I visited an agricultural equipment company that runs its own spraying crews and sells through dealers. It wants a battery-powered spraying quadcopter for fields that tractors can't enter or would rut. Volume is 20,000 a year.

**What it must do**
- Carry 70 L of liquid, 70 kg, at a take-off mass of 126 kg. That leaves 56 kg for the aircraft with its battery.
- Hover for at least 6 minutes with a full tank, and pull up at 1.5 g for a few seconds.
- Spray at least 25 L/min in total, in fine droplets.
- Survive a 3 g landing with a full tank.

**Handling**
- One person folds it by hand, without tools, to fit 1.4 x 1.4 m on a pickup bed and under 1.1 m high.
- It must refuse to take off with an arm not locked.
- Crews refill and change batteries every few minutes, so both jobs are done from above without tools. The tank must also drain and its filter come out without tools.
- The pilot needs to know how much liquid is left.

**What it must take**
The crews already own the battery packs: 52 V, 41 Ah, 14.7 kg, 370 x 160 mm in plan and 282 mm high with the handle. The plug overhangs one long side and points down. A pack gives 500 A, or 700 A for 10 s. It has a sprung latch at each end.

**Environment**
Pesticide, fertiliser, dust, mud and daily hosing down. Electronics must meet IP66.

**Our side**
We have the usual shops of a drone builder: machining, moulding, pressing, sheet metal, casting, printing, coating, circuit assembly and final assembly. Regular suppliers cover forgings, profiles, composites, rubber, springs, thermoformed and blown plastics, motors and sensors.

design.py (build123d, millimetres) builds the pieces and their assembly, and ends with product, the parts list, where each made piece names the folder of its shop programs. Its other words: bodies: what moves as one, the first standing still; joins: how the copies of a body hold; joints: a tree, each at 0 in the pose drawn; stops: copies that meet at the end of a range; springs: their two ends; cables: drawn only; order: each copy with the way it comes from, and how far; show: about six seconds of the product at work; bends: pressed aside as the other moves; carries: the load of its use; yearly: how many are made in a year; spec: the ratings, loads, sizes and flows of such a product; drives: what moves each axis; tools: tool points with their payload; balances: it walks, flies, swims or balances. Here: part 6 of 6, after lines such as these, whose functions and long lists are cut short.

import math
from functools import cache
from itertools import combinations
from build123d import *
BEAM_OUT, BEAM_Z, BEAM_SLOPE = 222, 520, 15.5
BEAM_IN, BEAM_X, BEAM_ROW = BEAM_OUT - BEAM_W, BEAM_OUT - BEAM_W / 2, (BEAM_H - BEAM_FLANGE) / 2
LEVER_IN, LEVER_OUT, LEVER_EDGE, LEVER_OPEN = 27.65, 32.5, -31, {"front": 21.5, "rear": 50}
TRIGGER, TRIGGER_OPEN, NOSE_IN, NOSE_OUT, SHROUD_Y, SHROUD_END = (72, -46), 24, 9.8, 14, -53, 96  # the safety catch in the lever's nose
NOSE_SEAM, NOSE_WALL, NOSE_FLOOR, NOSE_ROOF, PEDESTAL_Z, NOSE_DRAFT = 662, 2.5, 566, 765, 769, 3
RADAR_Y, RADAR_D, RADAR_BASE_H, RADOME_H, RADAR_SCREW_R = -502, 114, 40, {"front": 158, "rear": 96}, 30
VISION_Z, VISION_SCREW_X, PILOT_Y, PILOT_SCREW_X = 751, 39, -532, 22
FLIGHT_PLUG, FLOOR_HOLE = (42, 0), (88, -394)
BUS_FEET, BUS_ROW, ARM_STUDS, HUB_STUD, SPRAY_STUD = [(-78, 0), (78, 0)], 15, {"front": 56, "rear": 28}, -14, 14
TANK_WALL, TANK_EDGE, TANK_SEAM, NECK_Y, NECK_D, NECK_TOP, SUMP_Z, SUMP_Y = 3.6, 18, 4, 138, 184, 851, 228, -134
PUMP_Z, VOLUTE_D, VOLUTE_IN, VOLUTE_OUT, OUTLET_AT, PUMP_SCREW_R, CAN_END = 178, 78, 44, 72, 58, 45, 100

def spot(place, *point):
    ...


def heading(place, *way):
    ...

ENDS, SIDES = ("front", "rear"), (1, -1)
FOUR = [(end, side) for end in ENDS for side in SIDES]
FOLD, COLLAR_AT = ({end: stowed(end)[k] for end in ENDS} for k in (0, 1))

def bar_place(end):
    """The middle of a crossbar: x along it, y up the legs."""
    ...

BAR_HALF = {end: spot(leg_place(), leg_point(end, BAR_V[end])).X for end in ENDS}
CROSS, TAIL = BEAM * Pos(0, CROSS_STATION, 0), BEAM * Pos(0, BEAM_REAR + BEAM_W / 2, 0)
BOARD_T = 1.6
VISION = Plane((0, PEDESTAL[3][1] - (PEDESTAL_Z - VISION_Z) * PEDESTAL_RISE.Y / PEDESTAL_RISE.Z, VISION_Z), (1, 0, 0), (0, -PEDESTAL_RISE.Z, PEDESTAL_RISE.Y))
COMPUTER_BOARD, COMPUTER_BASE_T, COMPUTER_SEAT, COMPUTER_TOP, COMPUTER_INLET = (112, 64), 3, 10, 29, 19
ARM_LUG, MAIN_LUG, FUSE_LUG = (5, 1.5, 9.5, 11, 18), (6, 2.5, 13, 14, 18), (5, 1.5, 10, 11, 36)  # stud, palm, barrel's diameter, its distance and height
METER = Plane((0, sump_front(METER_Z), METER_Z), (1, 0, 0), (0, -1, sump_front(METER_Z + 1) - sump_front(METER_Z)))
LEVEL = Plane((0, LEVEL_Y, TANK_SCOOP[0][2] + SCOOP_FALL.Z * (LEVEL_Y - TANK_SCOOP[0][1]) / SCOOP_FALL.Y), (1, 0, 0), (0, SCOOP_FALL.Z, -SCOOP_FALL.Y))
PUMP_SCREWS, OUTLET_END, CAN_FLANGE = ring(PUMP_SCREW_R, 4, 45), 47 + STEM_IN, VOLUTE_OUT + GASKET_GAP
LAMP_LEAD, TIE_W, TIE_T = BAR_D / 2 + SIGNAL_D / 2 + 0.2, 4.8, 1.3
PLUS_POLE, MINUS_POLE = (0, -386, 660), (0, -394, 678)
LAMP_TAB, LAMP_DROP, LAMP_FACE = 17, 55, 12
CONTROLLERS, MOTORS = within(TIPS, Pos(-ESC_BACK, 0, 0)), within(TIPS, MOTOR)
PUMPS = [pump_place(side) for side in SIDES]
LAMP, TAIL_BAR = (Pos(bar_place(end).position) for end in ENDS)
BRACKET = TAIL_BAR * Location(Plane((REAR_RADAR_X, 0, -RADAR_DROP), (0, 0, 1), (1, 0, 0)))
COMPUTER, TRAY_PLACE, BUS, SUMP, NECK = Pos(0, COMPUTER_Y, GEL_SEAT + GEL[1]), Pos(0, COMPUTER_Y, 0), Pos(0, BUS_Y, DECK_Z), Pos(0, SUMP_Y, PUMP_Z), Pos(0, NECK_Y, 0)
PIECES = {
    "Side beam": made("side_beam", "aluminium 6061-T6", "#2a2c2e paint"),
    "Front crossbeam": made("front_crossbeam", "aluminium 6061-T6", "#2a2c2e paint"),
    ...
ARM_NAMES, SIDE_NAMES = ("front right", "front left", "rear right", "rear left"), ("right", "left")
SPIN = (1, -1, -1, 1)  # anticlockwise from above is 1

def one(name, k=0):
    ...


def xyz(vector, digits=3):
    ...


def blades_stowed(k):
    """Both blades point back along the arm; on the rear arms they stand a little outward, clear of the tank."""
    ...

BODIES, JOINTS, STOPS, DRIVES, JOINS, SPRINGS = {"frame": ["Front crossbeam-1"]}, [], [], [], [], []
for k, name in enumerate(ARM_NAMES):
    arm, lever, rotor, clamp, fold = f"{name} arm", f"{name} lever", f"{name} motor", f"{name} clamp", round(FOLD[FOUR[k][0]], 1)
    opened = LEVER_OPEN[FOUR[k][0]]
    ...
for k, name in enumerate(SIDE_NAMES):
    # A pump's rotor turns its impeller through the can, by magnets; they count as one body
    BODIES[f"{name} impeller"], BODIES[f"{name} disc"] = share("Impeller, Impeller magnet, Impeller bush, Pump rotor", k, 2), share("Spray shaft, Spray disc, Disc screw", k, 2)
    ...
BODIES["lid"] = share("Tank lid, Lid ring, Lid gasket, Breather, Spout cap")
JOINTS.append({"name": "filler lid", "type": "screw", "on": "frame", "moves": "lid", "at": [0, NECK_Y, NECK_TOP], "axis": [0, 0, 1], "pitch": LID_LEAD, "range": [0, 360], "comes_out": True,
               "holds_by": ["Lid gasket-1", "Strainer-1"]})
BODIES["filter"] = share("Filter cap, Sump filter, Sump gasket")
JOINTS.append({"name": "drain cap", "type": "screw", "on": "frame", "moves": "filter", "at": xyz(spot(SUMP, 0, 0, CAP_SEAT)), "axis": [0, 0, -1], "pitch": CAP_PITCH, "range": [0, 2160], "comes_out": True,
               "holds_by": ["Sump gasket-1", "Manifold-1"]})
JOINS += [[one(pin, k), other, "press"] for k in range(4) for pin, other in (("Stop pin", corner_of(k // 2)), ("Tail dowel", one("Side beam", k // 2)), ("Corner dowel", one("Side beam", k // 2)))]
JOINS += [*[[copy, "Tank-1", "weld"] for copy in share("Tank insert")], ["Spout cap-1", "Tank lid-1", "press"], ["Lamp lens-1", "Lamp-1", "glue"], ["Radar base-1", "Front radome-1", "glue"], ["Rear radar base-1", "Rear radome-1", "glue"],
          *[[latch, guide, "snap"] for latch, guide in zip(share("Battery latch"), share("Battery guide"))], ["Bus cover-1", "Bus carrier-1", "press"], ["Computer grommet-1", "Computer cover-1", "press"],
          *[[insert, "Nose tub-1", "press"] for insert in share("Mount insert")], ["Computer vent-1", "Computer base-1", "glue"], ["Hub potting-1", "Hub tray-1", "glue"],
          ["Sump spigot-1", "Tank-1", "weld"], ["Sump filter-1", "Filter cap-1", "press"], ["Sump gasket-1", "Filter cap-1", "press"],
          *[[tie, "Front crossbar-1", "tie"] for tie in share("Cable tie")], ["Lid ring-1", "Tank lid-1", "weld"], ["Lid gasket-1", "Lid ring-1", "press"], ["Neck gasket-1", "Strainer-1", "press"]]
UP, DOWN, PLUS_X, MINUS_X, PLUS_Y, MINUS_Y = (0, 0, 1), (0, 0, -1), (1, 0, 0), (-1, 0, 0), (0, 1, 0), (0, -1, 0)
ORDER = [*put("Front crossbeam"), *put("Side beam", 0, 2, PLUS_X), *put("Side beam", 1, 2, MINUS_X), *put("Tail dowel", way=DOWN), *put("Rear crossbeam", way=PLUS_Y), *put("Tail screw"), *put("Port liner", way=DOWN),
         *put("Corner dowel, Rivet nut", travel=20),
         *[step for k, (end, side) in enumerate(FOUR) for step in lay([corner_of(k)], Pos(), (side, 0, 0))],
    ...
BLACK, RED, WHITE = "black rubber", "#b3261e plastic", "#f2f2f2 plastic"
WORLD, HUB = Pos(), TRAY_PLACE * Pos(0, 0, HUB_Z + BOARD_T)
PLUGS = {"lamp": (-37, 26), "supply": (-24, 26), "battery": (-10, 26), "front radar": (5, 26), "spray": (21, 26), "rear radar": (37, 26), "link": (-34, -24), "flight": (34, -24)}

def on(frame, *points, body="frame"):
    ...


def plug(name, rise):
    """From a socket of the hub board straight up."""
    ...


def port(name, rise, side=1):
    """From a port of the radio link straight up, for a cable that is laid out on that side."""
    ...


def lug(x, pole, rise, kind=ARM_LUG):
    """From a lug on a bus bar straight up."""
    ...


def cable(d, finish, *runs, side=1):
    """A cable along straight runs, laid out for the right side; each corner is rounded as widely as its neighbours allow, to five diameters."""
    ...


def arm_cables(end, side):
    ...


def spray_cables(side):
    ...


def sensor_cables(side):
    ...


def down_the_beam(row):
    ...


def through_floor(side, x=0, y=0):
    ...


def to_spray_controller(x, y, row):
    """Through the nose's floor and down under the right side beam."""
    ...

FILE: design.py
# Rails: the battery gives 52 V (46 to 58.8), 500 A, through its own fuse and switch to the two bus bars, and reports its charge, current, cells and heat by CAN.
# A pull-up at 126 kg takes 585 A, or 660 A from a pack that has sagged to 46 V. Pack and socket bear 700 A for 10 s, after which the flight board holds the sum to 500 A; in flight only a short circuit opens the pack.
# Each speed controller takes 52 V, 85 A (160 A at most, for those 10 s) through its plug, drives its motor over three phase leads (120 A, 240 A peak, measured by shunts), and reads its arm's lock sensor.
# The hub board takes 52 V, 2 A through a 5 A fuse, onto a suppressor and 100 V parts. Behind four fuses it feeds the lamp and makes 24 V, 1 A three times: for each radar with one satellite receiver, and for the radio link.
# Two of the converters feed, each through a diode, the flight board and the hub's own 5 V, 1 A (its controller, load cells).
# The signal grounds of the speed controllers, the battery and the spray controller reach the hub through fusible 100 ohm resistors, so that no power current returns by them.
# The flight board commands the rotors on a CAN bus that carries nothing else; the hub passes on a second bus for battery, sensors and spraying. Cameras and rod antennas go by coax to the radio link, which brings the stop command.
# The spray controller takes 52 V, 23 A from the bars through a 40 A fuse of its own, drives both pumps, feeds both atomizers, whose drivers switch their valves, and reads its flow meters and the level sensor.
# The white runs are 12 x 9 hoses, 15 L/min each: sump, filter, pump, flow meter, valve, feed ring, disc. They stand among the cables
CABLES = [
    *[lead for arm in FOUR for lead in arm_cables(*arm)], *[lead for side in SIDES for lead in spray_cables(side) + sensor_cables(side)],
    cable(13, RED, lug(0, 1, 11, MAIN_LUG), on(WORLD, (*PLUS_POLE[:2], PLUS_POLE[2] - 11), PLUS_POLE)), cable(13, BLACK, lug(0, -1, MINUS_POLE[2] - lug(0, -1, 0, MAIN_LUG)[0][1].Z, MAIN_LUG), on(WORLD, MINUS_POLE)),
    *[cable(3, colour, lug(HUB_STUD, pole, 76 - kind[4], kind), on(HUB, *[(PLUGS["supply"][0] + pole * 2, PLUGS["supply"][1], z) for z in (40, 0)])) for pole, colour, kind in ((1, RED, FUSE_LUG), (-1, BLACK, ARM_LUG))],
    *[cable(4, colour, lug(SPRAY_STUD, pole, 66 - kind[4], kind), to_spray_controller(2.5, pole * 2.5, pole * 4)) for pole, colour, kind in ((1, RED, FUSE_LUG), (-1, BLACK, ARM_LUG))],
    cable(4, BLACK, plug("flight", 30), on(COMPUTER, (96, 0, 78), (96, 0, COMPUTER_INLET), (50, 0, COMPUTER_INLET), (*FLIGHT_PLUG, COMPUTER_SEAT + BOARD_T))),
    cable(4, BLACK, plug("link", 28), port("hub", 40)[::-1]), cable(4, BLACK, plug("battery", 56), on(WORLD, (-26, -410, 680), (-26, -388, 680))),
    cable(5, BLACK, plug("front radar", 44), on(WORLD, (0, RADAR_Y, 725), (0, RADAR_Y, PEDESTAL_Z + 3))),
    cable(3, BLACK, port("vision", 80), on(VISION.location, (0, 0, -36), (0, 0, 0))),
    cable(3, BLACK, port("pilot", 26), on(WORLD, (-74, -562, 646), (0, -562, 646), (0, -562, 575.5), (0, PILOT_Y, 575.5), (0, PILOT_Y, NOSE_FLOOR))),
    cable(3, BLACK, on(LEVEL.location, (0, -16, 4), (0, -34, 6)), on(WORLD, (0, -80, 726), (0, -166, 704), (0, -166, 452)), on(METER.location, (0, 35, 12))),
    cable(4, BLACK, plug("spray", 26), to_spray_controller(-2.5, 0, 0)),
    cable(4, BLACK, plug("lamp", 26), through_floor(-1), on(WORLD, (-185, -420, 530)), on(LAMP, (-200, 19, 20), (-170, 19, 3), (-157, 14, -LAMP_LEAD), (-141, 0, -LAMP_LEAD), (-52, 0, -LAMP_LEAD), (-24, 40, -30), (-20, 40, -LAMP_DROP), (-20, 16, -LAMP_DROP))),
    cable(4, BLACK, plug("rear radar", 28), down_the_beam(3), on(TAIL, (BEAM_X - 7, 7, -4), (BEAM_OUT + 14, 8, -16)), on(bar_place("rear"), (BAR_HALF["rear"] - 12, 130, -26), (BAR_HALF["rear"] - 20, -30, -30)),
          on(BRACKET, (0, 0, 110), (0, 0, -3)))]


TURNS = 3


def every(joint, value, arms=range(4)):
    return {f"{ARM_NAMES[k]} {joint}": value(k) if callable(value) else value for k in arms}


STOWED = {joint: angle + (TURNS * 360 * SPIN[k] if joint.endswith("rotor") else 0) for k in range(4) for joint, angle in blades_stowed(k).items()}
LIQUID = {f"{name} {joint}": way * 2 * TURNS * 360 for name in SIDE_NAMES for joint, way in (("pump", 1), ("atomizer", -1))}
SHOW = [{"move": {**every("rotor", lambda k: TURNS * 360 * SPIN[k]), **LIQUID}, "seconds": 2.5, "steady": True, "light": True},
        {"move": {**STOWED, **every("trigger", TRIGGER_OPEN)}, "seconds": 1}, {"move": every("lock", lambda k: LEVER_OPEN[FOUR[k][0]]), "seconds": 0.4}, {"move": every("trigger", 0), "seconds": 0.2},
        {"move": every("fold", round(FOLD["front"], 1), (0, 1)), "seconds": 1.3}, {"move": every("fold", round(FOLD["rear"], 1), (2, 3)), "seconds": 1.3}]

FLOWS = [{"of": "water", "bar": 1.5, "in": [0, SUMP_Y, SUMP_Z - 5], "out": xyz(spot(pump, OUTLET_END - 3, 0, OUTLET_AT)), "bore": 8} for pump in PUMPS[:1]]

product = {
    "name": "Spraying drone", "yearly": 20000,
    "pieces": PIECES, "bodies": BODIES, "joins": JOINS, "joints": JOINTS, "stops": STOPS, "drives": DRIVES, "balances": True,
    "springs": SPRINGS, "bends": [[one("Arm collar", k), one("Arm clip", k)] for k in range(4)],
    "tools": [{"on": "Tank-1", "at": [0, 40, 580], "payload_kg": 70}], "carries": [{"on": ["Tank-1"], "newtons": 690}], "cables": CABLES, "order": ORDER, "show": SHOW,
    "spec": {"grams": 56000, "size": [None, None, 960], "volts": 52, "flows": FLOWS, "ip": 66,  # the nose is a drained fairing: the bus lies in a closed tray, the hub is potted, and the flight board has a gasketed case
             "loads": [{"on": one("Hub fork", k), "newtons": 310, "way": xyz(heading(MOTORS[k], *UP))} for k in range(4)]},  # each rotor lifts a quarter of 126 kg
}
